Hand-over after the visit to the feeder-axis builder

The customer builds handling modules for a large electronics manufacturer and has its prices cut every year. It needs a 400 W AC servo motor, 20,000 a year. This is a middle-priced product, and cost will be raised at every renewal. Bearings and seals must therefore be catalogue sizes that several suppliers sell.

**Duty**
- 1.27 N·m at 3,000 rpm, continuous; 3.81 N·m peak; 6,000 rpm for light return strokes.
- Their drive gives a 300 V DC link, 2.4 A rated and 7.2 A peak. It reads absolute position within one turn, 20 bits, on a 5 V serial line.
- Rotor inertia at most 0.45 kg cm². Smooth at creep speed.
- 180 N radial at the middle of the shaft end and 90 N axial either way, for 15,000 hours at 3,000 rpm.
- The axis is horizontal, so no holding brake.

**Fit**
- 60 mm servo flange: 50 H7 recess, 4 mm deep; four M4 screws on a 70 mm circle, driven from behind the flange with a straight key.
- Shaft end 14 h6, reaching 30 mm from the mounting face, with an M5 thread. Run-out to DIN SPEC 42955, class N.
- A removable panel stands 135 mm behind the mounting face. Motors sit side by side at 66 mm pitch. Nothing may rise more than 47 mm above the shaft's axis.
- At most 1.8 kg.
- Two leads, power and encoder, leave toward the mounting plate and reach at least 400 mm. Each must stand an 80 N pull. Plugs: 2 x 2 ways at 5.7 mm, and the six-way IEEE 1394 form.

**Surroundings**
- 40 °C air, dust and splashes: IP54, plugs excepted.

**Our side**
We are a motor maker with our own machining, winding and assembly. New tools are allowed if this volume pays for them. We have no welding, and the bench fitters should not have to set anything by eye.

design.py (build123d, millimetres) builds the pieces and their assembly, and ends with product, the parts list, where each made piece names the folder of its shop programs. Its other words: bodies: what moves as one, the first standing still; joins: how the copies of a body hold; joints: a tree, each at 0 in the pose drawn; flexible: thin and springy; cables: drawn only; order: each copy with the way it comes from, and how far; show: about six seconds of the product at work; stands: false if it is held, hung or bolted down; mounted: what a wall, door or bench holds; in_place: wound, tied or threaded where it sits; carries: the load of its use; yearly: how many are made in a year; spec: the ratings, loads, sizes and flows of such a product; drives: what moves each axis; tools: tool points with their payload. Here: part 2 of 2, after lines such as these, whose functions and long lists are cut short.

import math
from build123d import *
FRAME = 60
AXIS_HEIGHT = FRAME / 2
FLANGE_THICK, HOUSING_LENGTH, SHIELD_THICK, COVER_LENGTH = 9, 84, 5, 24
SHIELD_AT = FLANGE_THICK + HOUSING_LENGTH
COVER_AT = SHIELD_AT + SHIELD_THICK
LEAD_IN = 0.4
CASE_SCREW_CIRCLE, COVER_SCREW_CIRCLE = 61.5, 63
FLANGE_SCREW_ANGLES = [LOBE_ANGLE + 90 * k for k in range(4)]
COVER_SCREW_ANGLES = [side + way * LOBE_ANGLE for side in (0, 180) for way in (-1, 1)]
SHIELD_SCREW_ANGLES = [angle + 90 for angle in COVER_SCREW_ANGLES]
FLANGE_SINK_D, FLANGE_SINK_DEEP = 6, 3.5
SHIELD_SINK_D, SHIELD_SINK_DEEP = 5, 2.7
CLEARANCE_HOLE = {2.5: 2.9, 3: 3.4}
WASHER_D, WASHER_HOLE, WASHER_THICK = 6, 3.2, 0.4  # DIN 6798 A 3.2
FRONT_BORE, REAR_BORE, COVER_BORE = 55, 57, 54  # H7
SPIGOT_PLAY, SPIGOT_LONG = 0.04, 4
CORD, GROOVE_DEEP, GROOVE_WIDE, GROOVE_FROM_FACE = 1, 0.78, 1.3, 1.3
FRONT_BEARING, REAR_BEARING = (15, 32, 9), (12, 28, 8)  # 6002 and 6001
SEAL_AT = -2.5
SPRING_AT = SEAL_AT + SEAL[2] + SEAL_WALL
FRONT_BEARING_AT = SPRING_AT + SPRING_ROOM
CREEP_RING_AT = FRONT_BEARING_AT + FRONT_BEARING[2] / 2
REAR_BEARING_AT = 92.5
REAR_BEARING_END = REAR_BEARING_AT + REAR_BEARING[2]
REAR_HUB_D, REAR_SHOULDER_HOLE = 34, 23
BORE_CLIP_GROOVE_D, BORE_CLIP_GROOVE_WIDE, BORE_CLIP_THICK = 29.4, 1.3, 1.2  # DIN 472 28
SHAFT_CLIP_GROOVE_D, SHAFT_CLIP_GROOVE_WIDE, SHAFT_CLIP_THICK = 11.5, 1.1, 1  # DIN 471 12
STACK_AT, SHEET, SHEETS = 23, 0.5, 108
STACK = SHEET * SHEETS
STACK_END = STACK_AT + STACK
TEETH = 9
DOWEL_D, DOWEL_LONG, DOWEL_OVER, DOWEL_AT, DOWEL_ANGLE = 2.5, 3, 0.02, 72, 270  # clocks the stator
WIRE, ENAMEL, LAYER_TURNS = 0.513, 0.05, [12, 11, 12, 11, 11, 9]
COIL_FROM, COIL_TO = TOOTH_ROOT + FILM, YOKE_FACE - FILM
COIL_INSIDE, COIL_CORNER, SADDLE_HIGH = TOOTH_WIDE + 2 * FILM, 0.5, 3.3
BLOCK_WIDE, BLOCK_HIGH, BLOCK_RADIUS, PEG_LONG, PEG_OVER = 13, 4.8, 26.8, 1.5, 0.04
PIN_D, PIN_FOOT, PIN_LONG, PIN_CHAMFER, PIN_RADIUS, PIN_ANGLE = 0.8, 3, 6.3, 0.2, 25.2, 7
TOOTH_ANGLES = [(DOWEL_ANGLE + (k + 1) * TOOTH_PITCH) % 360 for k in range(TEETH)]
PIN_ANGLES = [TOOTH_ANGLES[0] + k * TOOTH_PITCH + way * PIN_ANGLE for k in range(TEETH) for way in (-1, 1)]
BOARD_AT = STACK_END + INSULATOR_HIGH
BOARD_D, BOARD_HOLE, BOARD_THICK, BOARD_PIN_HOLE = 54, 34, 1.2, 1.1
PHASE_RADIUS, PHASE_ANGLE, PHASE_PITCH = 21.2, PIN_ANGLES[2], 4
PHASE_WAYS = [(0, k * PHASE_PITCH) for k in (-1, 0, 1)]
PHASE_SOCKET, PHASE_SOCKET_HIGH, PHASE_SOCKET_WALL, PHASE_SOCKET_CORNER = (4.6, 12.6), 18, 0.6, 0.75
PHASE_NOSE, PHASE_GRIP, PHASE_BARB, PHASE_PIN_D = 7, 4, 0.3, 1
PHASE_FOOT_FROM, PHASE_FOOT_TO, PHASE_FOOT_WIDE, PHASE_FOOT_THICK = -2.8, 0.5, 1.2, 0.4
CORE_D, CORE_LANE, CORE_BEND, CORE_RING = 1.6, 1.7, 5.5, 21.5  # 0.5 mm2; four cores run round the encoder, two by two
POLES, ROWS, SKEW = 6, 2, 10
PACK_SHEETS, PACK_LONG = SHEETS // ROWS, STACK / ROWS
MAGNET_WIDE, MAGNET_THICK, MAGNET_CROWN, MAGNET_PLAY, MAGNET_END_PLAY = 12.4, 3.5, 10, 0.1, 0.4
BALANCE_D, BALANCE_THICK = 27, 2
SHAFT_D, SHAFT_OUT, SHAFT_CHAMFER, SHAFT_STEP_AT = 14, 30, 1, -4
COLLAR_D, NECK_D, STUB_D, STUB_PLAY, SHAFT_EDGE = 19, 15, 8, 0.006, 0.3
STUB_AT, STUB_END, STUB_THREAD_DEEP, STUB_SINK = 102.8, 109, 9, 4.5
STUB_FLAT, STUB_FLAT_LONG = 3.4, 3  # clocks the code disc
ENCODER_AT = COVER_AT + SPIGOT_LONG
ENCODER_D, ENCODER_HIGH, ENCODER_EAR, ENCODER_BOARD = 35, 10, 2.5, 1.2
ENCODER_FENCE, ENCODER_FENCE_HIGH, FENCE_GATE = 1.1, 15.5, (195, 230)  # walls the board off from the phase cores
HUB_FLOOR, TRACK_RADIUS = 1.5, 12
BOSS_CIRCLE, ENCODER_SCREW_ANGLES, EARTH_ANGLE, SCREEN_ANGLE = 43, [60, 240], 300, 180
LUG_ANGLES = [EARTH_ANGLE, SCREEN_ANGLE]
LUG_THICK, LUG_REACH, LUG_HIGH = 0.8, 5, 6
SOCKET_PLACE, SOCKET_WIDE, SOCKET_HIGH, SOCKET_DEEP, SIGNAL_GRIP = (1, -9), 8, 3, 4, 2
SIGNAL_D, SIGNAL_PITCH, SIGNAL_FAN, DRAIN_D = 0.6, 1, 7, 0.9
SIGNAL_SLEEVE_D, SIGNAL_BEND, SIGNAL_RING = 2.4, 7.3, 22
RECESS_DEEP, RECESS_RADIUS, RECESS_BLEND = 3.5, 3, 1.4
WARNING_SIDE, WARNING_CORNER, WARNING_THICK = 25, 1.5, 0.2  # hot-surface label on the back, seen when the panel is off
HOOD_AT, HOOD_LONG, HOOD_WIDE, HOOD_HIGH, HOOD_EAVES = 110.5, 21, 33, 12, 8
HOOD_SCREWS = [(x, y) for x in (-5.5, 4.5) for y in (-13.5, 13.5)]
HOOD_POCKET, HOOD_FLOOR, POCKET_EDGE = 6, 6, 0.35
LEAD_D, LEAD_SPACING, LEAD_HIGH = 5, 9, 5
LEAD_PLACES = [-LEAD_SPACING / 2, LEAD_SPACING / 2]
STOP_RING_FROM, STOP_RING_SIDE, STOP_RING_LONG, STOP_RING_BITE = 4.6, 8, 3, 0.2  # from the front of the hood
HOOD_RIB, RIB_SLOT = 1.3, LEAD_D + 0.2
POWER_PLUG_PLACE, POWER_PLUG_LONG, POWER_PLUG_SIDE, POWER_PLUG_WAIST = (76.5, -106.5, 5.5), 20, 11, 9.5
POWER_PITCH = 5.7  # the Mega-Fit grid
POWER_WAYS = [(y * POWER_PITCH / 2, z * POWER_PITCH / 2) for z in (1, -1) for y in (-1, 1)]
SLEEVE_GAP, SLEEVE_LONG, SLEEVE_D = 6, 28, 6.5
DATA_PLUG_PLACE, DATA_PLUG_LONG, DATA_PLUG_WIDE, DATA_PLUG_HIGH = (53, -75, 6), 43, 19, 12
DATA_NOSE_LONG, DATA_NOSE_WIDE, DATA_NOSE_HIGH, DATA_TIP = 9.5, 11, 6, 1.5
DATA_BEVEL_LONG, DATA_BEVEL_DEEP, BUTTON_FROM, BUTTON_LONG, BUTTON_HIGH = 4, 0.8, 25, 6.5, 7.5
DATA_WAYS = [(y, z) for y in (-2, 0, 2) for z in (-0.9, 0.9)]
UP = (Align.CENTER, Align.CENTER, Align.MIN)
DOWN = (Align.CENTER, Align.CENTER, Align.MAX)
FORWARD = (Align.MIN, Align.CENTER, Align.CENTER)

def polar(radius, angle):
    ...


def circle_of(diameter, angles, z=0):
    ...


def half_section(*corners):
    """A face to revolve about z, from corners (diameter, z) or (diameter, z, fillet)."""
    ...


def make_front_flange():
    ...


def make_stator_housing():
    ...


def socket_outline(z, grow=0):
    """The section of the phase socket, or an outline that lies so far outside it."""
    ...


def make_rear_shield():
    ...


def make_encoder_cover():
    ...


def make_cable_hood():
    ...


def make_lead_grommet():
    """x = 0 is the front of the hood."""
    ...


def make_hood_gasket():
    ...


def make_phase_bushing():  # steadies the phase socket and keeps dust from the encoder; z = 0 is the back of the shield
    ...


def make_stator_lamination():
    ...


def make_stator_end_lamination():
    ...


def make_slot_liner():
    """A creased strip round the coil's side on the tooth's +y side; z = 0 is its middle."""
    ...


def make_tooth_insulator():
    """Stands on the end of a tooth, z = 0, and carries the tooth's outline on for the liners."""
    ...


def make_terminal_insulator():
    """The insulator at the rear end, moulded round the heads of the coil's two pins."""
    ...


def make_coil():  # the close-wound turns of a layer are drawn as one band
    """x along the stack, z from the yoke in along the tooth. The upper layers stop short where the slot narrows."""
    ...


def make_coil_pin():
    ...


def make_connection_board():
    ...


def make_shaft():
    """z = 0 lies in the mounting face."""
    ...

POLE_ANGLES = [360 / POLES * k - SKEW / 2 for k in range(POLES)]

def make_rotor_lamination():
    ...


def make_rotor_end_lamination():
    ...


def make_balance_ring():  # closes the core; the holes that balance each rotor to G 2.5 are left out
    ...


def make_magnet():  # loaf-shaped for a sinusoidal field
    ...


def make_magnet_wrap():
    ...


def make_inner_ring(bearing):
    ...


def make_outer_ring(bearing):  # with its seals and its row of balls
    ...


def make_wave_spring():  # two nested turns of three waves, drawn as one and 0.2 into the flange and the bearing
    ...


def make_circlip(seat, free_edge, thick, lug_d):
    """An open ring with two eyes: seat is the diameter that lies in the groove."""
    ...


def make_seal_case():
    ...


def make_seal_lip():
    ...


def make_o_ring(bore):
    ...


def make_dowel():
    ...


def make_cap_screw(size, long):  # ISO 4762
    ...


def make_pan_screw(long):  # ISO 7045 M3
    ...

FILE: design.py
def make_encoder_body():  # z = 0 is the back of the shield
    pilot = REAR_SHOULDER_HOLE - SPIGOT_PLAY
    with BuildPart() as body:
        with BuildSketch():
            SlotCenterToCenter(BOSS_CIRCLE, 6.5, rotation=ENCODER_SCREW_ANGLES[0])
        extrude(amount=ENCODER_EAR)
        Cylinder(ENCODER_D / 2, ENCODER_FENCE_HIGH, align=UP)
        Cylinder(pilot / 2, 1, align=DOWN)
        Hole(pilot / 2 - 1.5)
        with Locations((0, 0, ENCODER_FENCE_HIGH)):
            CounterBoreHole(ENCODER_D / 2 - 2, ENCODER_D / 2 - ENCODER_FENCE, ENCODER_FENCE_HIGH - ENCODER_HIGH, ENCODER_FENCE_HIGH - ENCODER_EAR)
        # gate for the signal sleeve, on the side away from the phase cores
        with BuildSketch(Plane.XY.offset(ENCODER_HIGH + ENCODER_BOARD)):
            Polygon((0, 0), *(polar(ENCODER_D, angle) for angle in FENCE_GATE), align=None)
        extrude(amount=ENCODER_HIGH, mode=Mode.SUBTRACT)
        with Locations((0, -TRACK_RADIUS, ENCODER_EAR), (0, TRACK_RADIUS, ENCODER_EAR)):
            Box(6, 4, 3, align=UP)  # light sources
        with Locations(circle_of(BOSS_CIRCLE, ENCODER_SCREW_ANGLES)):
            Hole(CLEARANCE_HOLE[2.5] / 2)
    return body.part


def make_encoder_board():
    with BuildPart() as board:
        Cylinder(ENCODER_D / 2 - ENCODER_FENCE, ENCODER_BOARD, align=UP)
        Hole(4)
        with Locations((0, -TRACK_RADIUS, 0), (0, TRACK_RADIUS, 0)):
            Box(6, 4, 1.5, align=DOWN)
        with Locations((-9, 3, ENCODER_BOARD), (9, 3, ENCODER_BOARD), (0, 10, ENCODER_BOARD)):
            Box(6, 6, 1, align=UP)  # interpolator, controller, line driver
        with Locations((*SOCKET_PLACE, ENCODER_BOARD + SOCKET_HIGH / 2)):
            Box(SOCKET_DEEP, SOCKET_WIDE, SOCKET_HIGH, align=FORWARD)
            Box(SOCKET_DEEP - 1, SOCKET_WIDE - 1, SOCKET_HIGH - 1, align=FORWARD, mode=Mode.SUBTRACT)
    return board.part


def make_code_disc():  # z = 0 is the end of the shaft
    with BuildPart() as disc:
        revolve(half_section((CLEARANCE_HOLE[3], 0), (STUB_D, 0), (STUB_D, LEAD_IN - 6), (STUB_D + 2 * LEAD_IN, -6), (19, -6), (19, -0.8), (29, -0.8), (29, 0),
                             (12, 0), (12, HUB_FLOOR), (CLEARANCE_HOLE[3], HUB_FLOOR)), Axis.Z)
        with Locations((0, STUB_FLAT + 0.02, 0)):
            Box(STUB_D, 1, STUB_FLAT_LONG - LEAD_IN, align=(Align.CENTER, Align.MIN, Align.MAX))  # lies on the shaft's flat
    return disc.part


def make_signal_plug():  # x = 0 is the mouth of its socket
    with BuildPart() as plug:
        Box(SOCKET_DEEP - 1, SOCKET_WIDE - 1, SOCKET_HIGH - 1, align=FORWARD)
        with Locations((-SIGNAL_GRIP, 0, 0.2)):
            Box(SIGNAL_GRIP, SOCKET_WIDE, SOCKET_HIGH - 0.6, align=FORWARD)
    return plug.part


def phase_nose(z, play=0):
    """The keyed section of the phase plug's nose: its two outer corners are cut off."""
    with BuildSketch(Plane.XY.offset(z)) as face:
        Rectangle(*(size - 2 * (PHASE_SOCKET_WALL + play) for size in PHASE_SOCKET))
        chamfer(face.vertices().group_by(Axis.X)[-1], 0.8)
    return face.sketch


def make_phase_socket():  # z = 0 is the back of the connection board
    contact = make_phase_pin()
    with BuildPart() as socket:
        extrude(socket_outline(0), PHASE_SOCKET_HIGH)
        chamfer(socket.edges().group_by(Axis.Z)[-1], 0.3)
        extrude(phase_nose(PHASE_SOCKET_HIGH), -PHASE_NOSE, mode=Mode.SUBTRACT)
        with Locations((PHASE_SOCKET[0] / 2, 0, PHASE_SOCKET_HIGH - PHASE_NOSE + 1)):
            Box(2 * PHASE_SOCKET_WALL, PHASE_PITCH + 0.2, 1.6, align=UP, mode=Mode.SUBTRACT)  # window for the plug's barb
        with Locations(PHASE_WAYS):
            add(contact, mode=Mode.SUBTRACT)
    return socket.part


def make_phase_pin():  # with its foot for surface soldering
    with BuildPart() as pin:
        Cylinder(PHASE_PIN_D / 2, PHASE_SOCKET_HIGH - 2, align=UP)
        chamfer(pin.edges().group_by(Axis.Z)[-1], PIN_CHAMFER)
        with Locations(((PHASE_FOOT_FROM + PHASE_FOOT_TO) / 2, 0)):
            Box(PHASE_FOOT_TO - PHASE_FOOT_FROM, PHASE_FOOT_WIDE, PHASE_FOOT_THICK, align=UP)
    return pin.part


def make_phase_plug():  # z = 0 is the mouth of its socket
    side = PHASE_SOCKET[0] / 2 - PHASE_SOCKET_WALL - 0.05
    with BuildPart() as plug:
        extrude(socket_outline(0), PHASE_GRIP)
        extrude(phase_nose(0, 0.05), -PHASE_NOSE)
        with BuildSketch(Plane.XZ):
            Polygon((side, 1.1 - PHASE_NOSE), (side + 0.05 + PHASE_BARB, 2.2 - PHASE_NOSE), (side, 2.55 - PHASE_NOSE), align=None)
        extrude(amount=PHASE_PITCH / 2, both=True)
        with Locations(PHASE_WAYS):
            Hole(1)
    return plug.part


def make_phase_contact():
    with BuildPart() as contact:
        revolve(half_section((PHASE_PIN_D, 1 - PHASE_NOSE), (2, 1 - PHASE_NOSE), (2, 2), (CORE_D, 2), (CORE_D, 0), (0, 0), (0, -1), (PHASE_PIN_D, -1)), Axis.Z)
    return contact.part


def make_lock_washer():  # drawn flat, as it is when tight
    with BuildPart() as washer:
        with BuildSketch():
            Circle(WASHER_D / 2)
            Circle(WASHER_HOLE / 2, mode=Mode.SUBTRACT)
            with PolarLocations(WASHER_D / 2, 9):
                Rectangle(1.4, 0.3, mode=Mode.SUBTRACT)
        extrude(amount=WASHER_THICK)
    return washer.part


def make_lead_stop_ring():  # as crimped into the jacket
    with BuildPart() as ring:
        with BuildSketch():
            RectangleRounded(STOP_RING_SIDE, STOP_RING_SIDE, 1)
            Circle(LEAD_D / 2 - STOP_RING_BITE, mode=Mode.SUBTRACT)
        extrude(amount=STOP_RING_LONG)
    return ring.part


def make_warning_label():  # its printed sign is left out
    with BuildPart() as label:
        with BuildSketch() as face:
            Polygon(*(polar(WARNING_SIDE / math.sqrt(3), angle) for angle in (90, 210, 330)), align=None)
            fillet(face.vertices(), WARNING_CORNER)
        extrude(amount=WARNING_THICK)
    return label.part


def make_earth_lug():
    with BuildPart() as lug:
        with BuildSketch():
            Circle(2.9)
            with Locations((0, LUG_REACH / 2)):
                SlotCenterToCenter(LUG_REACH, 3, rotation=90)
            Circle(1.6, mode=Mode.SUBTRACT)
        extrude(amount=LUG_THICK)
        with Locations((0, LUG_REACH, 0)):
            Cylinder(1.4, LUG_HIGH, align=UP)
        with Locations((0, LUG_REACH, LUG_HIGH)):
            Hole(CORE_D / 2, LUG_HIGH / 2)
    return lug.part


def make_power_plug():
    cell = POWER_PLUG_SIDE - POWER_PITCH
    with BuildPart() as plug:
        # four thin shrouds in front, four wire ways behind, a collar between them
        with BuildSketch(Plane.YZ):
            with Locations(POWER_WAYS):
                RectangleRounded(cell, cell, 0.4)
        extrude(amount=POWER_PLUG_LONG)
        with BuildSketch(Plane.YZ.offset(POWER_PLUG_WAIST)):
            Rectangle(POWER_PLUG_SIDE - 1.6, POWER_PLUG_SIDE - 1.6)
        extrude(amount=POWER_PLUG_LONG - POWER_PLUG_WAIST)
        with BuildSketch(Plane.YZ.offset(POWER_PLUG_WAIST)):
            Rectangle(POWER_PLUG_SIDE, POWER_PLUG_SIDE)
        extrude(amount=2)
        # the two ears that the mating latch takes hold of
        with Locations([(POWER_PLUG_WAIST + 1, y * (POWER_PLUG_SIDE / 2 - 1), POWER_PLUG_SIDE / 2) for y in (-1, 1)]):
            Box(2, 2, 2, align=UP)
        fillet(plug.edges().group_by(Axis.Z)[-1], 0.6)
        with BuildSketch(Plane.YZ):
            with Locations(POWER_WAYS):
                RectangleRounded(cell - 0.9, cell - 0.9, 0.8)
        extrude(amount=POWER_PLUG_WAIST - 1, mode=Mode.SUBTRACT)
        with Locations([Location((POWER_PLUG_LONG, y, z), (0, 90, 0)) for y, z in POWER_WAYS]):
            CounterBoreHole(1.1, 1.8, POWER_PLUG_LONG - POWER_PLUG_WAIST - 3)
    return plug.part


def make_power_contact():
    with BuildPart() as contact:
        revolve(half_section((0, 2), (0.8, 2), (1.4, 2.8), (1.4, 7), (2.2, 8), (2.2, 16), (CORE_D, 16), (CORE_D, 14), (0, 14)), Axis.Z)
    return contact.part


def make_sleeve():
    with BuildPart() as sleeve:
        revolve(half_section((LEAD_D, 0), (SLEEVE_D, 0, 0.3), (SLEEVE_D, SLEEVE_LONG, 0.5), (LEAD_D, SLEEVE_LONG)), Axis.Z)
    return sleeve.part


def data_nose(x, inset=0):
    """IEEE 1394 outline: a rectangle with one end chamfered."""
    with BuildSketch(Plane.YZ.offset(x)) as face:
        Rectangle(DATA_NOSE_WIDE - 2 * inset, DATA_NOSE_HIGH - 2 * inset)
        chamfer(face.vertices().group_by(Axis.X)[-1], 1.8 - 0.6 * inset)
    return face.sketch


def make_data_plug_shell():
    side, front, back = DATA_PLUG_WIDE / 2, DATA_NOSE_LONG, DATA_PLUG_LONG
    with BuildPart() as shell:
        with BuildSketch():
            # waisted grip, with a seam groove on each side and two at the back
            Polygon((front, 0), (back, 0), (back, side), (37.5, side), (33.5, side - 4), (28, side - 4), (25, side), (front, side), align=None)
            with Locations((17, side)):
                Rectangle(2.4, 2, mode=Mode.SUBTRACT)
            with Locations((back, 6.3)):
                Rectangle(2, 1, mode=Mode.SUBTRACT)
            mirror(about=Plane.XZ)
        extrude(amount=DATA_PLUG_HIGH / 2, both=True)
        # top and bottom slope toward the nose
        with BuildSketch(Plane.XZ):
            Polygon((front, DATA_PLUG_HIGH / 2 - DATA_BEVEL_DEEP), (front + DATA_BEVEL_LONG, DATA_PLUG_HIGH / 2), (front, DATA_PLUG_HIGH / 2), align=None)
            mirror(about=Plane.XZ)
        extrude(amount=side, both=True, mode=Mode.SUBTRACT)
        with BuildSketch(Plane.XY.offset(DATA_PLUG_HIGH / 2)):
            with Locations((17.5, 0)):
                RectangleRounded(6.5, 13.5, 0.8)
        extrude(amount=-0.5, mode=Mode.SUBTRACT)
        extrude(data_nose(DATA_TIP), front - DATA_TIP)
        # latch fingers, and their ribbed release leaves, each free in a slot of the waist
        with Locations([(front - 4, y * (side - 1.2), 0) for y in (-1, 1)]):
            Box(4, 2.2, 4.2, align=FORWARD)
        with Locations([(BUTTON_FROM, y * (side - 2.4), 0) for y in (-1, 1)]):
            Box(BUTTON_LONG + 1, 4.8, BUTTON_HIGH + 1, align=FORWARD, mode=Mode.SUBTRACT)
        with Locations([(BUTTON_FROM, y * (side - 1.4), 0) for y in (-1, 1)]):
            Box(BUTTON_LONG, 1.6, BUTTON_HIGH, align=FORWARD)
        with Locations([(BUTTON_FROM + 1 + 0.9 * k, y * (side - 0.6), 0) for k in range(6) for y in (-1, 1)]):
            Box(0.4, 0.6, BUTTON_HIGH, mode=Mode.SUBTRACT)
        extrude(data_nose(DATA_TIP, 0.4), front - DATA_TIP, mode=Mode.SUBTRACT)
        with Locations(Location((back, 0, 0), (0, 90, 0))):
            Hole(LEAD_D / 2 + 0.8, 8)
    return shell.part


def make_data_plug_insert():
    with BuildPart() as insert:
        extrude(data_nose(0), DATA_TIP)
        extrude(data_nose(DATA_TIP, 0.4), DATA_NOSE_LONG - DATA_TIP)
        Box(DATA_NOSE_LONG - 2, 7.4, 2.8, align=FORWARD, mode=Mode.SUBTRACT)
    return insert.part


def make_data_contact():
    with BuildPart() as contact:
        Box(DATA_NOSE_LONG - 3, 0.8, 1, align=FORWARD)
    return contact.part


# ---------------------------------------------------------------- places

MOTOR = Pos(0, 0, AXIS_HEIGHT) * Plane.YZ.location
OUTLET = Pos(HOOD_AT, 0, AXIS_HEIGHT + FRAME / 2)
POWER_PLUG, DATA_PLUG = Pos(POWER_PLUG_PLACE), Pos(DATA_PLUG_PLACE)
FLIP, ALONG_X = Rot(X=180), Rot(Y=90)
GROOVE_MIDDLE = GROOVE_FROM_FACE + GROOVE_WIDE / 2
STACK_MIDDLE = STACK_AT + STACK / 2
SIGNAL_AT = ENCODER_AT + ENCODER_HIGH + ENCODER_BOARD + SOCKET_HIGH / 2
STOP_RING_AT = HOOD_AT - HOOD_LONG / 2 + STOP_RING_FROM
LEAD_Z = AXIS_HEIGHT + FRAME / 2 + LEAD_HIGH


def on_axis(at, angle=0, radius=0):
    return MOTOR * Rot(Z=angle) * Pos(radius, 0, at)


PHASE_BASE = on_axis(BOARD_AT + BOARD_THICK, PHASE_ANGLE, PHASE_RADIUS)
PHASE_MOUTH = PHASE_BASE * Pos(0, 0, PHASE_SOCKET_HIGH)
LUG_PLACES = [on_axis(ENCODER_AT, angle, BOSS_CIRCLE / 2) for angle in LUG_ANGLES]
SIGNAL_MOUTH = on_axis(SIGNAL_AT) * Pos(SOCKET_PLACE)
CORE_PACKS = [on_axis(STACK_AT), on_axis(STACK_END) * FLIP]

if __name__ == "__main__":
    stator_sheet, stator_end = make_stator_lamination(), make_stator_end_lamination()
    rotor_sheet, rotor_end, magnet, balance_ring = make_rotor_lamination(), make_rotor_end_lamination(), make_magnet(), make_balance_ring()
    liner, insulator, terminal, coil, pin = make_slot_liner(), make_tooth_insulator(), make_terminal_insulator(), make_coil(), make_coil_pin()
    flange_screw, shield_screw, cover_screw = make_pan_screw(12), make_cap_screw(2.5, 8), make_cap_screw(2.5, 25)
    hood_screw, earth_screw, washer, lug, stop_ring = make_cap_screw(2.5, 10), make_pan_screw(6), make_lock_washer(), make_earth_lug(), make_lead_stop_ring()
    phase_pin, phase_contact, power_contact, data_contact = make_phase_pin(), make_phase_contact(), make_power_contact(), make_data_contact()
    assembly = Compound(children=[
        on_axis(0) * make_front_flange(),  # Front flange-1
        on_axis(FLANGE_THICK) * make_stator_housing(),  # Stator housing-1
        on_axis(SHIELD_AT) * make_rear_shield(),  # Rear shield-1
        on_axis(COVER_AT) * make_encoder_cover(),  # Encoder cover-1
        OUTLET * make_cable_hood(),  # Cable hood-1
        OUTLET * make_hood_gasket(),  # Hood gasket-1
        OUTLET * Pos(-HOOD_LONG / 2, 0, 0) * make_lead_grommet(),  # Lead grommet-1
        on_axis(ENCODER_AT, PHASE_ANGLE, PHASE_RADIUS) * make_phase_bushing(),  # Phase bushing-1
        on_axis(DOWEL_AT, DOWEL_ANGLE, FRAME / 2 - DOWEL_LONG) * ALONG_X * make_dowel(),  # Stator dowel-1
        *[on_axis(STACK_AT + k * SHEET, tooth) * stator_sheet for tooth in TOOTH_ANGLES for k in range(SHEETS - 1)],  # Stator lamination
        *[on_axis(STACK_END - SHEET, tooth) * stator_end for tooth in TOOTH_ANGLES],  # Stator end lamination
        *[on_axis(STACK_MIDDLE, tooth) * side * liner for tooth in TOOTH_ANGLES for side in (Location(), FLIP)],  # Slot liner
        *[on_axis(STACK_AT, tooth) * FLIP * insulator for tooth in TOOTH_ANGLES],  # Tooth insulator
        *[on_axis(STACK_END, tooth) * terminal for tooth in TOOTH_ANGLES],  # Terminal insulator
        *[on_axis(STACK_MIDDLE, tooth, COIL_TO) * Rot(Y=-90) * coil for tooth in TOOTH_ANGLES],  # Coil
        *[on_axis(STACK_END + PIN_FOOT, angle, PIN_RADIUS) * pin for angle in PIN_ANGLES],  # Coil pin
        on_axis(BOARD_AT) * make_connection_board(),  # Connection board-1
        PHASE_BASE * make_phase_socket(),  # Phase socket-1
        *[PHASE_BASE * Pos(way) * phase_pin for way in PHASE_WAYS],  # Phase pin
        PHASE_MOUTH * make_phase_plug(),  # Phase plug-1
        *[PHASE_MOUTH * Pos(way) * phase_contact for way in PHASE_WAYS],  # Phase contact
        on_axis(0) * make_shaft(),  # Shaft-1
        *[pack * Pos(0, 0, k * SHEET) * rotor_sheet for pack in CORE_PACKS for k in range(PACK_SHEETS - 1)],  # Rotor lamination
        *[pack * Pos(0, 0, PACK_LONG - SHEET) * rotor_end for pack in CORE_PACKS],  # Rotor end lamination
        *[on_axis(at) * balance_ring for at in (STACK_AT - BALANCE_THICK, STACK_END)],  # Balance ring
        *[pack * Rot(Z=angle) * Pos(0, 0, MAGNET_END_PLAY / 2) * magnet for pack in CORE_PACKS for angle in POLE_ANGLES],  # Magnet
        on_axis(STACK_AT) * make_magnet_wrap(),  # Magnet wrap-1
        on_axis(FRONT_BEARING_AT) * make_inner_ring(FRONT_BEARING),  # Front bearing inner-1
        on_axis(FRONT_BEARING_AT) * make_outer_ring(FRONT_BEARING),  # Front bearing outer-1
        on_axis(REAR_BEARING_AT) * make_inner_ring(REAR_BEARING),  # Rear bearing inner-1
        on_axis(REAR_BEARING_AT) * make_outer_ring(REAR_BEARING),  # Rear bearing outer-1
        on_axis(SPRING_AT) * make_wave_spring(),  # Wave spring-1
        on_axis(REAR_BEARING_AT - BORE_CLIP_THICK) * make_circlip(BORE_CLIP_GROOVE_D, 24.5, BORE_CLIP_THICK, 3.6),  # Bore circlip-1
        on_axis(REAR_BEARING_END) * make_circlip(SHAFT_CLIP_GROOVE_D, 14.7, SHAFT_CLIP_THICK, 2.3),  # Shaft circlip-1
        on_axis(SEAL_AT) * make_seal_case(),  # Shaft seal case-1
        on_axis(SEAL_AT) * make_seal_lip(),  # Shaft seal lip-1
        on_axis(CREEP_RING_AT) * make_o_ring(FRONT_BEARING[1] + 2 * CORD),  # Creep O-ring-1
        on_axis(FLANGE_THICK + GROOVE_MIDDLE) * make_o_ring(FRONT_BORE),  # Flange O-ring-1
        on_axis(SHIELD_AT - GROOVE_MIDDLE) * make_o_ring(REAR_BORE),  # Housing O-ring-1
        on_axis(COVER_AT + GROOVE_MIDDLE) * make_o_ring(COVER_BORE),  # Cover O-ring-1
        on_axis(ENCODER_AT) * make_encoder_body(),  # Encoder body-1
        on_axis(ENCODER_AT + ENCODER_HIGH) * make_encoder_board(),  # Encoder board-1
        on_axis(STUB_END) * make_code_disc(),  # Encoder disc-1
        on_axis(STUB_END + HUB_FLOOR) * make_cap_screw(3, 8),  # Disc screw-1
        SIGNAL_MOUTH * make_signal_plug(),  # Signal plug-1
        *[place * lug for place in LUG_PLACES],  # Earth lug
        *[place * Pos(0, 0, LUG_THICK) * washer for place in LUG_PLACES],  # Lock washer
        *[place * Pos(0, 0, LUG_THICK + WASHER_THICK) * earth_screw for place in LUG_PLACES],  # Earth screw
        *[Pos(STOP_RING_AT, y, LEAD_Z) * ALONG_X * stop_ring for y in LEAD_PLACES],  # Lead stop ring
        on_axis(COVER_AT + COVER_LENGTH) * make_warning_label(),  # Warning label-1
        *[on_axis(ENCODER_AT + ENCODER_EAR, angle, BOSS_CIRCLE / 2) * shield_screw for angle in ENCODER_SCREW_ANGLES],  # Encoder screw
        *[on_axis(FLANGE_SINK_DEEP, angle, CASE_SCREW_CIRCLE / 2) * FLIP * flange_screw for angle in FLANGE_SCREW_ANGLES],  # Flange screw
        *[on_axis(COVER_AT - SHIELD_SINK_DEEP, angle, CASE_SCREW_CIRCLE / 2) * shield_screw for angle in SHIELD_SCREW_ANGLES],  # Shield screw
        *[on_axis(COVER_AT + COVER_LENGTH - RECESS_DEEP, angle, COVER_SCREW_CIRCLE / 2) * cover_screw for angle in COVER_SCREW_ANGLES],  # Cover screw
        *[OUTLET * Pos(x, y, HOOD_FLOOR) * hood_screw for x, y in HOOD_SCREWS],  # Hood screw
        POWER_PLUG * make_power_plug(),  # Power plug-1
        *[POWER_PLUG * Pos(0, y, z) * ALONG_X * power_contact for y, z in POWER_WAYS],  # Power contact
        POWER_PLUG * Pos(POWER_PLUG_LONG + SLEEVE_GAP, 0, 0) * ALONG_X * make_sleeve(),  # Sleeve-1
        DATA_PLUG * make_data_plug_shell(),  # Encoder plug shell-1
        DATA_PLUG * make_data_plug_insert(),  # Encoder plug insert-1
        *[DATA_PLUG * Pos(1, y, z) * data_contact for y, z in DATA_WAYS],  # Encoder plug contact
    ])


# ---------------------------------------------------------------- wiring

REARWARD, FRONTWARD, UPWARD, DOWNWARD = (1, 0, 0), (-1, 0, 0), (0, 0, 1), (0, 0, -1)
JACKET_END = STOP_RING_AT + STOP_RING_LONG + HOOD_RIB / 2
DATA_PORT, POWER_PORT = (Vector(JACKET_END, y, LEAD_Z) for y in LEAD_PLACES)
SLEEVE_FRONT = Vector(POWER_PLUG_PLACE) + (POWER_PLUG_LONG + SLEEVE_GAP, 0, 0)
DATA_PLUG_BACK = Vector(DATA_PLUG_PLACE) + (DATA_PLUG_LONG, 0, 0)
POWER_LOOP = [(75.5, 6.5, 69), (55, 4.5, 70.5), (36.5, -5.5, 68), (24, -22, 62.5), (16, -40, 55.5), (11.5, -59, 47), (9.5, -77.5, 36.5),
              (9, -95, 24.5), (12.5, -112, 12), (20, -129.5, 3.5), (29.5, -148.5, 2.5), (45, -162.5, 2.5), (64, -171.5, 2.5), (85, -175, 2.5),
              (106.5, -174, 3), (127, -169.5, 5), (146, -161, 10), (158.5, -145.5, 15.5), (158, -125, 15.5), (145.5, -110, 8.5)]
DATA_LOOP = [(77, -3, 69), (57.5, -3.5, 70.5), (42, -14, 67.5), (32, -29.5, 61.5), (28, -46.5, 53.5), (26.5, -63.5, 44), (25, -80, 33.5),
             (24.5, -96, 22.5), (27, -111.5, 11.5), (34, -128, 4.5), (47, -142.5, 3), (63, -153, 3.5), (81, -160, 5.5), (100.5, -162.5, 6.5),
             (119.5, -160, 7), (137.5, -153, 7), (151, -139, 7.5), (156.5, -121, 8), (152, -102, 8), (139, -88, 7.5), (121.5, -79, 6.5)]
CORE_COLOURS, SIGNAL_COLOURS = ["red", "white", "blue", "green"], ["red", "black", "orange", "brown", "blue", "purple"]
CORE_LANES = [(1, 0), (0, 0), (0, 1), (1, 1)]  # U, V, W and earth: so many lanes to the rear, and outward


def cable(d, finish, stations):
    """A cable on the stator through stations (point, heading)."""
    return {"d": d, "finish": finish, "through": [["stator", list(Vector(point)), list(Vector(way).normalized())] for point, way in stations]}


def radial(angle):
    return (0, *polar(1, angle))


def bearing_of(point):
    return math.degrees(math.atan2(point.Z - AXIS_HEIGHT, point.Y))


def bend(centre, start, end):
    """The stations of an arc about centre."""
    first, last = start - centre, end - centre
    return [(centre + arm, first.cross(last).cross(arm)) for arm in (first, (first + last).normalized() * first.length, last)]


def lead(port, loop, entry, end):
    """A flying lead: straight out of the hood, round its loop, and straight from entry to its end."""
    points = [port - (10, 0, 0), *map(Vector, loop), entry]
    turns = [(b, (b - a).normalized() + (c - b).normalized()) for a, b, c in zip(points, points[1:], points[2:])]
    return cable(LEAD_D, "black rubber", [(port, FRONTWARD), (points[0], FRONTWARD), *turns, (entry, FRONTWARD), (end, FRONTWARD)])


def way_out(angle, ring, port, lower, upper):
    """From this angle round the encoder on a ring, by the lower bend up through the window, and by the upper one forward into the jacket at port."""
    x, across = port.X + upper, port.Y + math.copysign(lower, port.Y)
    axis, knee = Vector(x, 0, AXIS_HEIGHT), Vector(x, across, AXIS_HEIGHT + math.sqrt((ring + lower) ** 2 - across ** 2))
    leaves = axis + (knee - axis) * (ring / (ring + lower))
    return [*bend(axis, on_axis(x, angle, ring).position, leaves)[:-1], *bend(knee, leaves, Vector(x, port.Y, knee.Z)),
            *bend(port - (0, 0, upper), port + (upper, 0, -upper), port)]


def way_in(crimp, x, ring, way):
    """From a crimp rearward, and by a quarter bend toward a ring round the encoder at x. Also gives the angle at which it gets there."""
    angle = bearing_of(crimp) + way * math.degrees(CORE_BEND / ring)
    end = on_axis(x, angle, ring).position
    return [(crimp, REARWARD), *bend(end - (CORE_BEND, 0, 0), Vector(x - CORE_BEND, crimp.Y, crimp.Z), end)[:-1]], angle


def power_core(colour, crimp, back, out):
    """The run round the encoder is the slack that lets the cover stand off while the plugs go in."""
    ring, port = CORE_RING + (out - 0.5) * CORE_LANE, POWER_PORT + Vector(0, out - 0.5, back - 0.5) * CORE_LANE
    upper, lower = CORE_BEND + back * CORE_LANE, CORE_BEND + (1 - out) * CORE_LANE
    stations, angle = way_in(crimp, port.X + upper, ring, 1)
    return cable(CORE_D, f"{colour} plastic", stations + way_out(angle, ring, port, lower, upper))


EARTH_CRIMP, SCREEN_CRIMP = ((place * Pos(0, LUG_REACH, LUG_HIGH / 2)).position for place in LUG_PLACES)
CORE_CRIMPS = [*((PHASE_MOUTH * Pos(way)).position for way in PHASE_WAYS), EARTH_CRIMP]
SLEEVE_MOUTH = (SIGNAL_MOUTH * Pos(-SIGNAL_GRIP - SIGNAL_FAN, 0, 0)).position


def signal_sleeve():
    """The encoder lead's screened inner sleeve: out through the encoder's gate, and up the side away from the phase cores."""
    x, high = JACKET_END + SIGNAL_BEND, SOCKET_PLACE[1] + SIGNAL_BEND
    turn = Vector(x, -math.sqrt((SIGNAL_RING - SIGNAL_BEND) ** 2 - high ** 2), AXIS_HEIGHT + high)
    gate = bend(turn, turn - (0, 0, SIGNAL_BEND), on_axis(x, bearing_of(turn), SIGNAL_RING).position)
    return cable(SIGNAL_SLEEVE_D, "grey plastic", [(SLEEVE_MOUTH, radial(180)), *gate[:-1], *way_out(bearing_of(turn), SIGNAL_RING, DATA_PORT, SIGNAL_BEND, SIGNAL_BEND)])


def signal_core(k):
    crimp = (SIGNAL_MOUTH * Pos(-SIGNAL_GRIP, (k - 2.5) * SIGNAL_PITCH, 0)).position
    bundled = SLEEVE_MOUTH + Vector((-1) ** k / 2, 0, k // 2 - 1) * SIGNAL_D
    return cable(SIGNAL_D, f"{SIGNAL_COLOURS[k]} plastic", [(crimp, radial(180)), (bundled, radial(180))])


def drain_wire():
    """From the screen lug into the sleeve."""
    x = JACKET_END + CORE_BEND
    stations, angle = way_in(SCREEN_CRIMP, x, SIGNAL_RING, -1)
    return cable(DRAIN_D, "tin", stations + [(on_axis(at, turn, SIGNAL_RING).position, radial(turn - 90)) for at, turn in ((x, angle), (SIGNAL_AT, angle - 25))])


def plug_core(y, z):
    contact = Vector(POWER_PLUG_PLACE) + (14, y, z)
    return cable(CORE_D, "black plastic", [(point, FRONTWARD) for point in (SLEEVE_FRONT + (1, y * 0.35, z * 0.35), contact + (4.5, 0, 0), contact)])


def coil_end(tooth, way):
    at = STACK_END + BLOCK_HIGH + 0.8
    turn = (on_axis(at, tooth, COIL_TO - WIRE) * Pos(0, way * COIL_INSIDE / 2, 0)).position
    pin_place = on_axis(at, tooth + way * PIN_ANGLE, PIN_RADIUS).position
    return cable(WIRE, "copper", [(point, pin_place - turn) for point in (turn, pin_place)])


# ---------------------------------------------------------------- product


def copies(name, count, first=1):
    return [f"{name}-{k}" for k in range(first, first + count)]


def put(names, way, travel):
    return {"put": [names] if isinstance(names, str) else names, "from": list(way), "travel": travel}


def pack_of(kind, number, sheets):
    """The sheets of a pack, with the pierced one last."""
    return [*copies(f"{kind} lamination", sheets - 1, number * (sheets - 1) + 1), f"{kind} end lamination-{number + 1}"]

def stacked(name, sheets, way):
    """A pack as it leaves the press: the die pushes each sheet's pegs into the sheet before it."""
    return {"group": name, "steps": [{"put": sheets[-1:]}, *(put(sheet, way, 5) for sheet in sheets[-2::-1])]}


def sheet_to_sheet(sheets, join):
    return [[a, b, join] for a, b in zip(sheets, sheets[1:])]


def pair_of(name, tooth):
    return copies(name, 2, 2 * tooth + 1)


def segment_steps(tooth):
    liners, angle, number = pair_of("Slot liner", tooth), TOOTH_ANGLES[tooth], tooth + 1
    return [
        stacked(f"tooth pack {number}", pack_of("Stator", tooth, SHEETS), FRONTWARD),
        {"group": f"terminal {number}", "steps": [{"put": pair_of("Coil pin", tooth)}, put(f"Terminal insulator-{number}", FRONTWARD, 10)]},  # moulded over the pins
        {"group": f"segment {number}", "steps": [
            {"put": [f"@tooth pack {number}"]}, put(f"Tooth insulator-{number}", FRONTWARD, 10), put(f"@terminal {number}", REARWARD, 10),
            put(liners[0], radial(angle + 90), 10), put(liners[1], radial(angle - 90), 10),
            {"put": [f"Coil-{number}"], "in_place": "wound"}]}]  # with the liners' flaps open; they are folded over it afterwards


def segment_joins(tooth):
    sheets, pins, insulators = pack_of("Stator", tooth, SHEETS), pair_of("Coil pin", tooth), [f"{kind} insulator-{tooth + 1}" for kind in ("Tooth", "Terminal")]
    return [
        [insulators[0], sheets[0], "press"], [insulators[1], sheets[-1], "press"],
        *([insulators[1], pin_name, "overmould"] for pin_name in pins),
        *([pin_name, "Connection board-1", "solder"] for pin_name in pins),
        # The wound stator is impregnated and baked. The varnish bonds the winding, and also the sheets, which their pegs have held until then.
        *([f"Coil-{tooth + 1}", name, "glue"] for name in insulators + pair_of("Slot liner", tooth)),
        [pair_of("Slot liner", tooth)[0], pair_of("Slot liner", (tooth + 1) % TEETH)[1], "glue"],
        *sheet_to_sheet(sheets, "glue")]


def row_joins(row):
    sheets, magnets = ROTOR_PACKS[row], copies("Magnet", POLES, row * POLES + 1)
    return [
        *sheet_to_sheet(sheets, "press"),
        *([sheet, "Shaft-1", "press"] for sheet in sheets),
        *([name, sheets[PACK_SHEETS // 2], "glue"] for name in magnets),
        *([name, "Magnet wrap-1", "glue"] for name in magnets)]


ROTOR_PACKS, MAGNETS = [pack_of("Rotor", row, PACK_SHEETS) for row in range(ROWS)], copies("Magnet", POLES * ROWS)
MAGNET_ANGLES = [way * angle for way in (1, -1) for angle in POLE_ANGLES]
BLACK = "#343436 paint"
FRONT_BALLS = "deep-groove ball bearing 6002-2RZ C3, 15 x 32 x 9, with ACM seals and polyurea grease for 150 C"
REAR_BALLS = "deep-groove ball bearing 6001-2RZ C3, 12 x 28 x 8, with ACM seals and polyurea grease for 150 C"
ENCODER = "optical absolute encoder kit 35 mm, 20 bit, two read heads, 5 V 0.15 A, 115 C, with temperature sensor and stored zero"
SHAFT_SEAL = "rotary shaft seal 15 x 32 x 5, FKM lip in a steel case"
PHASE_HEADER = "shrouded surface-mount header, 3 ways at 4 mm, keyed, 600 V 9 A, 150 C"
PHASE_CONNECTOR = "crimp plug, 3 ways at 4 mm, keyed and latched, 600 V 9 A, 150 C"
POWER_CONNECTOR = "power plug 2 x 2 ways at 5.7 mm, 600 V 9 A, with crimp contacts"
DATA_CONNECTOR = "encoder plug IEEE 1394 type, 6 ways, shielded"

product = {
    "name": "AC servo motor 60 mm, 400 W",
    "yearly": 20000,
    "pieces": {
        "Front flange": {"folder": "front_flange", "material": "aluminium A380", "finish": "aluminium"},
        "Stator housing": {"folder": "stator_housing", "material": "aluminium 6061-T6", "finish": BLACK},
        "Rear shield": {"folder": "rear_shield", "material": "aluminium A380", "finish": BLACK},
        "Encoder cover": {"folder": "encoder_cover", "material": "aluminium A380", "finish": BLACK},
        "Cable hood": {"folder": "cable_hood", "material": "aluminium A380", "finish": BLACK},
        "Hood gasket": {"folder": "hood_gasket", "material": "silicone", "finish": "black rubber"},
        "Lead grommet": {"folder": "lead_grommet", "material": "silicone", "finish": "black rubber"},
        "Phase bushing": {"folder": "phase_bushing", "material": "silicone", "finish": "grey rubber"},
        "Stator dowel": {"bought": "ISO2338 2.5x3"},
        "Stator lamination": {"folder": "stator_lamination", "material": "electrical steel M400-50A", "finish": "steel"},
        "Stator end lamination": {"folder": "stator_end_lamination", "material": "electrical steel M400-50A", "finish": "steel"},
        "Rotor lamination": {"folder": "rotor_lamination", "material": "electrical steel M400-50A", "finish": "steel"},
        "Rotor end lamination": {"folder": "rotor_end_lamination", "material": "electrical steel M400-50A", "finish": "steel"},
        "Slot liner": {"bought": "aramid insulating paper 0.2, class H, on a roll 59.6 wide: 26 mm, creased cold and folded round the coil", "material": "aramid paper", "finish": "#e8dfc4 plastic", "grams": 0.3, "flexible": True},
        "Tooth insulator": {"folder": "tooth_insulator", "material": "PPS-GF40", "finish": "#d9cfb4 plastic"},
        "Terminal insulator": {"folder": "terminal_insulator", "material": "PPS-GF40", "finish": "#d9cfb4 plastic"},
        "Coil": {"bought": "enamelled copper winding wire 0.45, grade 2, class F: 9.4 m, wound on the tooth in 66 turns; inverter-fed, 2.4 A, 9 W loss when hot", "material": "copper", "finish": "copper", "grams": 13.4, "flexible": True},
        "Coil pin": {"folder": "coil_pin", "material": "brass C260", "finish": "tin"},
        "Connection board": {"folder": "connection_board", "material": "FR4", "finish": "green plastic"},
        "Phase socket": {"bought": PHASE_HEADER, "material": "PPS-GF40", "finish": "black plastic", "grams": 1.2},
        "Phase pin": {"bought": PHASE_HEADER, "material": "brass C260", "finish": "tin", "grams": 0.12},
        "Phase plug": {"bought": PHASE_CONNECTOR, "material": "PBT-GF30 V0", "finish": "white plastic", "grams": 0.6},
        "Phase contact": {"bought": PHASE_CONNECTOR, "material": "phosphor bronze", "finish": "tin", "grams": 0.15},
        "Shaft": {"folder": "shaft", "material": "steel C45", "finish": "steel"},
        "Balance ring": {"folder": "balance_ring", "material": "brass C260", "finish": "brass"},
        "Magnet": {"bought": "NdFeB loaf magnet N42SH 26.6 x 12.4 x 3.5, nickel plated", "material": "NdFeB", "finish": "nickel", "grams": 6.9},
        "Magnet wrap": {"bought": "glass-fibre banding tape 0.2, epoxy impregnated", "material": "glass fibre", "finish": "#c9bd8a plastic", "grams": 2},
        "Front bearing inner": {"bought": FRONT_BALLS, "material": "bearing steel 100Cr6", "finish": "steel", "grams": 9},
        "Front bearing outer": {"bought": FRONT_BALLS, "material": "bearing steel 100Cr6", "finish": "steel", "grams": 21},
        "Rear bearing inner": {"bought": REAR_BALLS, "material": "bearing steel 100Cr6", "finish": "steel", "grams": 6},
        "Rear bearing outer": {"bought": REAR_BALLS, "material": "bearing steel 100Cr6", "finish": "steel", "grams": 16},
        "Wave spring": {"bought": "nested wave spring for a 32 bore, 17-7PH, two turns of 31.4 x 24.6 x 0.35, free height 3.1, 117 N at 1.8", "material": "stainless spring steel 301", "finish": "steel", "grams": 1.7, "flexible": True},
        "Bore circlip": {"bought": "circlip DIN 472 28 x 1.2", "material": "spring steel", "finish": "blackened steel", "grams": 1.8, "flexible": True},
        "Shaft circlip": {"bought": "circlip DIN 471 12 x 1", "material": "spring steel", "finish": "blackened steel", "grams": 0.5, "flexible": True},
        "Shaft seal case": {"bought": SHAFT_SEAL, "material": "steel DC01", "finish": "steel", "grams": 6},
        "Shaft seal lip": {"bought": SHAFT_SEAL, "material": "rubber FKM", "finish": "black rubber", "grams": 1},
        "Creep O-ring": {"bought": "ORING 32x1", "material": "rubber FKM"},
        "Flange O-ring": {"bought": "ORING 53x1", "material": "rubber FKM"},
        "Housing O-ring": {"bought": "ORING 55x1", "material": "rubber FKM"},
        "Cover O-ring": {"bought": "ORING 52x1", "material": "rubber FKM"},
        "Encoder body": {"bought": ENCODER, "material": "PPS-GF40", "finish": "black plastic", "grams": 9},
        "Encoder board": {"bought": ENCODER, "material": "FR4", "finish": "green plastic", "grams": 5},
        "Encoder disc": {"bought": ENCODER, "material": "aluminium 6061-T6", "finish": "chrome", "grams": 5},  # glass on an aluminium hub
        "Signal plug": {"bought": "crimp plug, 6 ways at 1 mm, keyed, 125 C", "material": "PBT-GF30", "finish": "white plastic", "grams": 0.2},
        "Earth lug": {"bought": "right-angle ring terminal M3, 0.5 mm2", "material": "copper", "finish": "tin", "grams": 0.5},
        "Lock washer": {"bought": "serrated lock washer DIN 6798 A 3.2, captive on its screw", "material": "spring steel", "finish": "zinc steel", "grams": 0.05},
        "Lead stop ring": {"bought": "square crimp flange for 5 mm cable, 8 x 8 x 3", "material": "brass C260", "finish": "tin", "grams": 1.2},
        "Warning label": {"bought": "hot-surface warning label ISO 7010 W017, triangle of 25 mm, printed aluminium foil 0.2, self-adhesive for 150 C", "material": "aluminium 6061-T6", "finish": "#f5c400 paint", "grams": 0.15},
        "Earth screw": {"bought": "ISO7045 M3x6"},
        "Disc screw": {"bought": "ISO4762 M3x8"},
        "Encoder screw": {"bought": "ISO4762 M2.5x8"},
        "Flange screw": {"bought": "ISO7045 M3x12", "finish": "zinc steel"},
        "Shield screw": {"bought": "ISO4762 M2.5x8"},
        "Cover screw": {"bought": "ISO4762 M2.5x25", "finish": "blackened steel"},
        "Hood screw": {"bought": "ISO4762 M2.5x10", "finish": "blackened steel"},
        "Power plug": {"bought": POWER_CONNECTOR, "material": "PA6 V0", "finish": "clear", "grams": 1.5},
        "Power contact": {"bought": POWER_CONNECTOR, "material": "brass C260", "finish": "tin", "grams": 0.2},
        "Sleeve": {"bought": "heat-shrink sleeve 6.5 x 28", "material": "TPE", "finish": "black rubber", "grams": 0.4},
        "Encoder plug shell": {"bought": DATA_CONNECTOR, "material": "zinc", "finish": "nickel", "grams": 12},
        "Encoder plug insert": {"bought": DATA_CONNECTOR, "material": "PBT-GF30", "finish": "black plastic", "grams": 0.5},
        "Encoder plug contact": {"bought": DATA_CONNECTOR, "material": "phosphor bronze", "finish": "gold", "grams": 0.05},
    },
    "bodies": {
        "stator": ["Front flange-1", "Stator housing-1"],
        "rotor": ["Shaft-1", *ROTOR_PACKS[0], *ROTOR_PACKS[1], *copies("Balance ring", 2), *MAGNETS, "Magnet wrap-1", "Front bearing inner-1", "Rear bearing inner-1",
                  "Shaft circlip-1", "Encoder disc-1", "Disc screw-1"],
    },
    "joints": [{"name": "shaft", "type": "hinge", "on": "stator", "moves": "rotor", "at": [0, 0, AXIS_HEIGHT], "axis": [1, 0, 0]}],
    # All nine coils drive all twelve magnets, at 3000 rpm with rated torque and at 6000 rpm at most
    "drives": [{"joint": "shaft", "by": ["Coil-1", "Magnet-1"], "rated": 1.27, "peak": 3.81, "speed": 18000, "brake": False}],
    "tools": [{"on": "Shaft-1", "at": [-SHAFT_OUT / 2, 0, AXIS_HEIGHT], "payload_kg": 18}],
    # The screws that have no lock washer come with a patch of thread locker
    "joins": [
        *(join for tooth in range(TEETH) for join in segment_joins(tooth)),
        ["Stator end lamination-1", "Stator housing-1", "press"],
        *(join for row in range(ROWS) for join in row_joins(row)),
        *([name, "Shaft-1", "press"] for name in [*copies("Balance ring", 2), "Front bearing inner-1", "Rear bearing inner-1"]),
        *([name, "Connection board-1", "solder"] for name in copies("Phase pin", 3)),
        ["Phase socket-1", "Connection board-1", "glue"],  # an epoxy fillet keeps the plug's pull off the pads
        ["Rear bearing outer-1", "Rear shield-1", "glue"],  # retaining compound
        # Once the housing has cooled on the stator, the bare countersink is filled flush with epoxy for 150 C, which seals the hole and locks the dowel.
        ["Stator dowel-1", "Stator housing-1", "press"],
        ["Shaft seal case-1", "Front flange-1", "press"],
        ["Warning label-1", "Encoder cover-1", "glue"],
        ["Phase bushing-1", "Rear shield-1", "press"],
        ["Phase plug-1", "Phase socket-1", "snap"],
        ["Signal plug-1", "Encoder board-1", "press"],  # held by its friction lock, and pulled by hand
    ],
    # Motor rail: the external drive switches its 300 V DC link onto U, V and W, 2.4 A rated and 7.2 A peak, and has the stop circuit (safe torque off).
    #   Power plug 1 to 3 - power lead - red, white and blue cores (600 V, 150 C) - phase plug and socket - connection board - coil pins - nine coils, in star.
    #   Power plug 4 - power lead - green core - earth lug on the rear shield. Joint faces and screw seats are bare of paint, and bond the rest of the casing.
    #   Fuse and overload protection are the drive's.
    # Encoder rail: 5 V, 0.15 A from the drive.
    #   Encoder plug - screened lead - 5 V, 0 V, battery + and -, data + and - to the signal plug on the encoder, which also reports the temperature.
    #   Screen and inner sleeve (600 V) run on to within the encoder's fence. Plug shell - screen - drain wire - second lug on the rear shield.
    # Both leads have jackets of cross-linked polyolefin for 125 C, since the hood that clamps them runs hot.
    # There is no brake and no fan.
    "cables": [
        lead(POWER_PORT, POWER_LOOP, SLEEVE_FRONT + (SLEEVE_LONG + 1, 0, 0), SLEEVE_FRONT),
        lead(DATA_PORT, DATA_LOOP, DATA_PLUG_BACK + (1, 0, 0), DATA_PLUG_BACK - (8, 0, 0)),
        *(power_core(colour, crimp, *lanes) for colour, crimp, lanes in zip(CORE_COLOURS, CORE_CRIMPS, CORE_LANES)),
        signal_sleeve(), drain_wire(), *(signal_core(k) for k in range(len(SIGNAL_COLOURS))),
        *(plug_core(y, z) for y, z in POWER_WAYS), *(coil_end(tooth, way) for tooth in TOOTH_ANGLES for way in (-1, 1)),
    ],
    "order": [
        *(step for tooth in range(TEETH) for step in segment_steps(tooth)),
        {"group": "board", "steps": [{"put": ["Connection board-1"]}, put(["Phase socket-1", *copies("Phase pin", 3)], REARWARD, 10)]},
        {"group": "wound stator", "steps": [
            {"put": ["@segment 1"]}, *(put(f"@segment {tooth + 1}", REARWARD, 75) for tooth in range(1, TEETH)), put("@board", REARWARD, 15)]},
        {"group": "shield", "steps": [
            {"put": ["Rear shield-1"]}, put(["Rear bearing outer-1", "Rear bearing inner-1"], FRONTWARD, 20), put("Bore circlip-1", FRONTWARD, 15),
            put("Housing O-ring-1", FRONTWARD, 15), put("Cover O-ring-1", REARWARD, 15)]},
        stacked("front pack", ROTOR_PACKS[0], FRONTWARD), stacked("rear pack", ROTOR_PACKS[1], REARWARD),
        {"group": "rotor", "steps": [
            {"put": ["Shaft-1"]}, *(put(name, REARWARD, 95) for name in ["Balance ring-1", "@front pack", "@rear pack"]),  # both packs on the same two guide rods
            *(put(name, radial(angle), 15) for name, angle in zip(MAGNETS, MAGNET_ANGLES)), put("Balance ring-2", REARWARD, 40),
            {"put": ["Magnet wrap-1"], "in_place": "wound"},
            put(["Front bearing outer-1", "Front bearing inner-1"], FRONTWARD, 55),  # with the shaft held behind its collar
            put("@shield", REARWARD, 30), put("Shaft circlip-1", REARWARD, 15)]},
        {"group": "flange", "steps": [{"put": ["Front flange-1"]}, put(["Flange O-ring-1", "Wave spring-1", "Creep O-ring-1"], REARWARD, 20)]},
        *({"group": f"lug screw {k}", "steps": [{"put": [f"Earth screw-{k}"]}, put(f"Lock washer-{k}", FRONTWARD, 10)]} for k in (1, 2)),  # sold assembled
        {"put": ["Stator housing-1"]},
        put("Stator dowel-1", DOWNWARD, 10),
        put("@wound stator", REARWARD, 85),  # on a mandrel, into the hot housing; the dowel is sealed when it has cooled
        put("@flange", FRONTWARD, 20),
        put(copies("Flange screw", 4), FRONTWARD, 25),
        put("@rotor", REARWARD, 135),  # between centres; the front bearing leads through the stator, and is in its seat before they let go
        put(copies("Shield screw", 4), REARWARD, 20),
        put(["Shaft seal case-1", "Shaft seal lip-1"], FRONTWARD, 40),
        put("Phase bushing-1", REARWARD, 15),
        put(["Encoder body-1", "Encoder board-1", "Encoder disc-1"], REARWARD, 20),
        put(["Disc screw-1", *copies("Encoder screw", 2)], REARWARD, 20),  # the rotor's zero is measured and stored in the encoder at the final test
        # The leads come finished and tested, with all their plugs, lugs, stop rings and the grommet. Their inner ends pass through gasket and cover.
        put("Sleeve-1", FRONTWARD, 35),
        put(["Power plug-1", *copies("Power contact", 4)], FRONTWARD, 20),
        put(["Encoder plug shell-1", "Encoder plug insert-1", *copies("Encoder plug contact", 6)], FRONTWARD, 20),
        put(copies("Earth lug", 2), REARWARD, 15),
        put("@lug screw 1", REARWARD, 15),
        put("@lug screw 2", REARWARD, 15),
        put(["Phase plug-1", *copies("Phase contact", 3)], REARWARD, 15),
        {"put": ["Signal plug-1"], "path": [[0, -SOCKET_DEEP, 0], [10, 0, 0]]},
        put("Encoder cover-1", REARWARD, 30),
        put(copies("Cover screw", 4), REARWARD, 35),
        put("Hood gasket-1", UPWARD, 10),
        put(["Lead grommet-1", *copies("Lead stop ring", 2)], UPWARD, 15),
        put("Cable hood-1", UPWARD, 20),
        put(copies("Hood screw", 4), UPWARD, 20),
        put("Warning label-1", REARWARD, 10),
    ],
    "show": [
        {"move": {"shaft": 90}, "seconds": 0.7},
        {"move": {"shaft": 180}, "seconds": 0.7},
        {"move": {"shaft": 1260}, "seconds": 2.3, "steady": True},
        {"move": {"shaft": 0}, "seconds": 2.3},
    ],
    "carries": [{"on": ["Shaft-1"], "newtons": 180}, {"on": ["Shaft-1"], "newtons": 90, "way": [1, 0, 0]}],
    "stands": False,
    "mounted": ["Front flange-1"],
    "spec": {"grams": 1600, "volts": 300, "watts": 400, "ip": 54, "mates": [["Front flange-1", "PCD 70"]], "loads": [{"joint": "shaft", "newton_metres": 3.81}]},
}
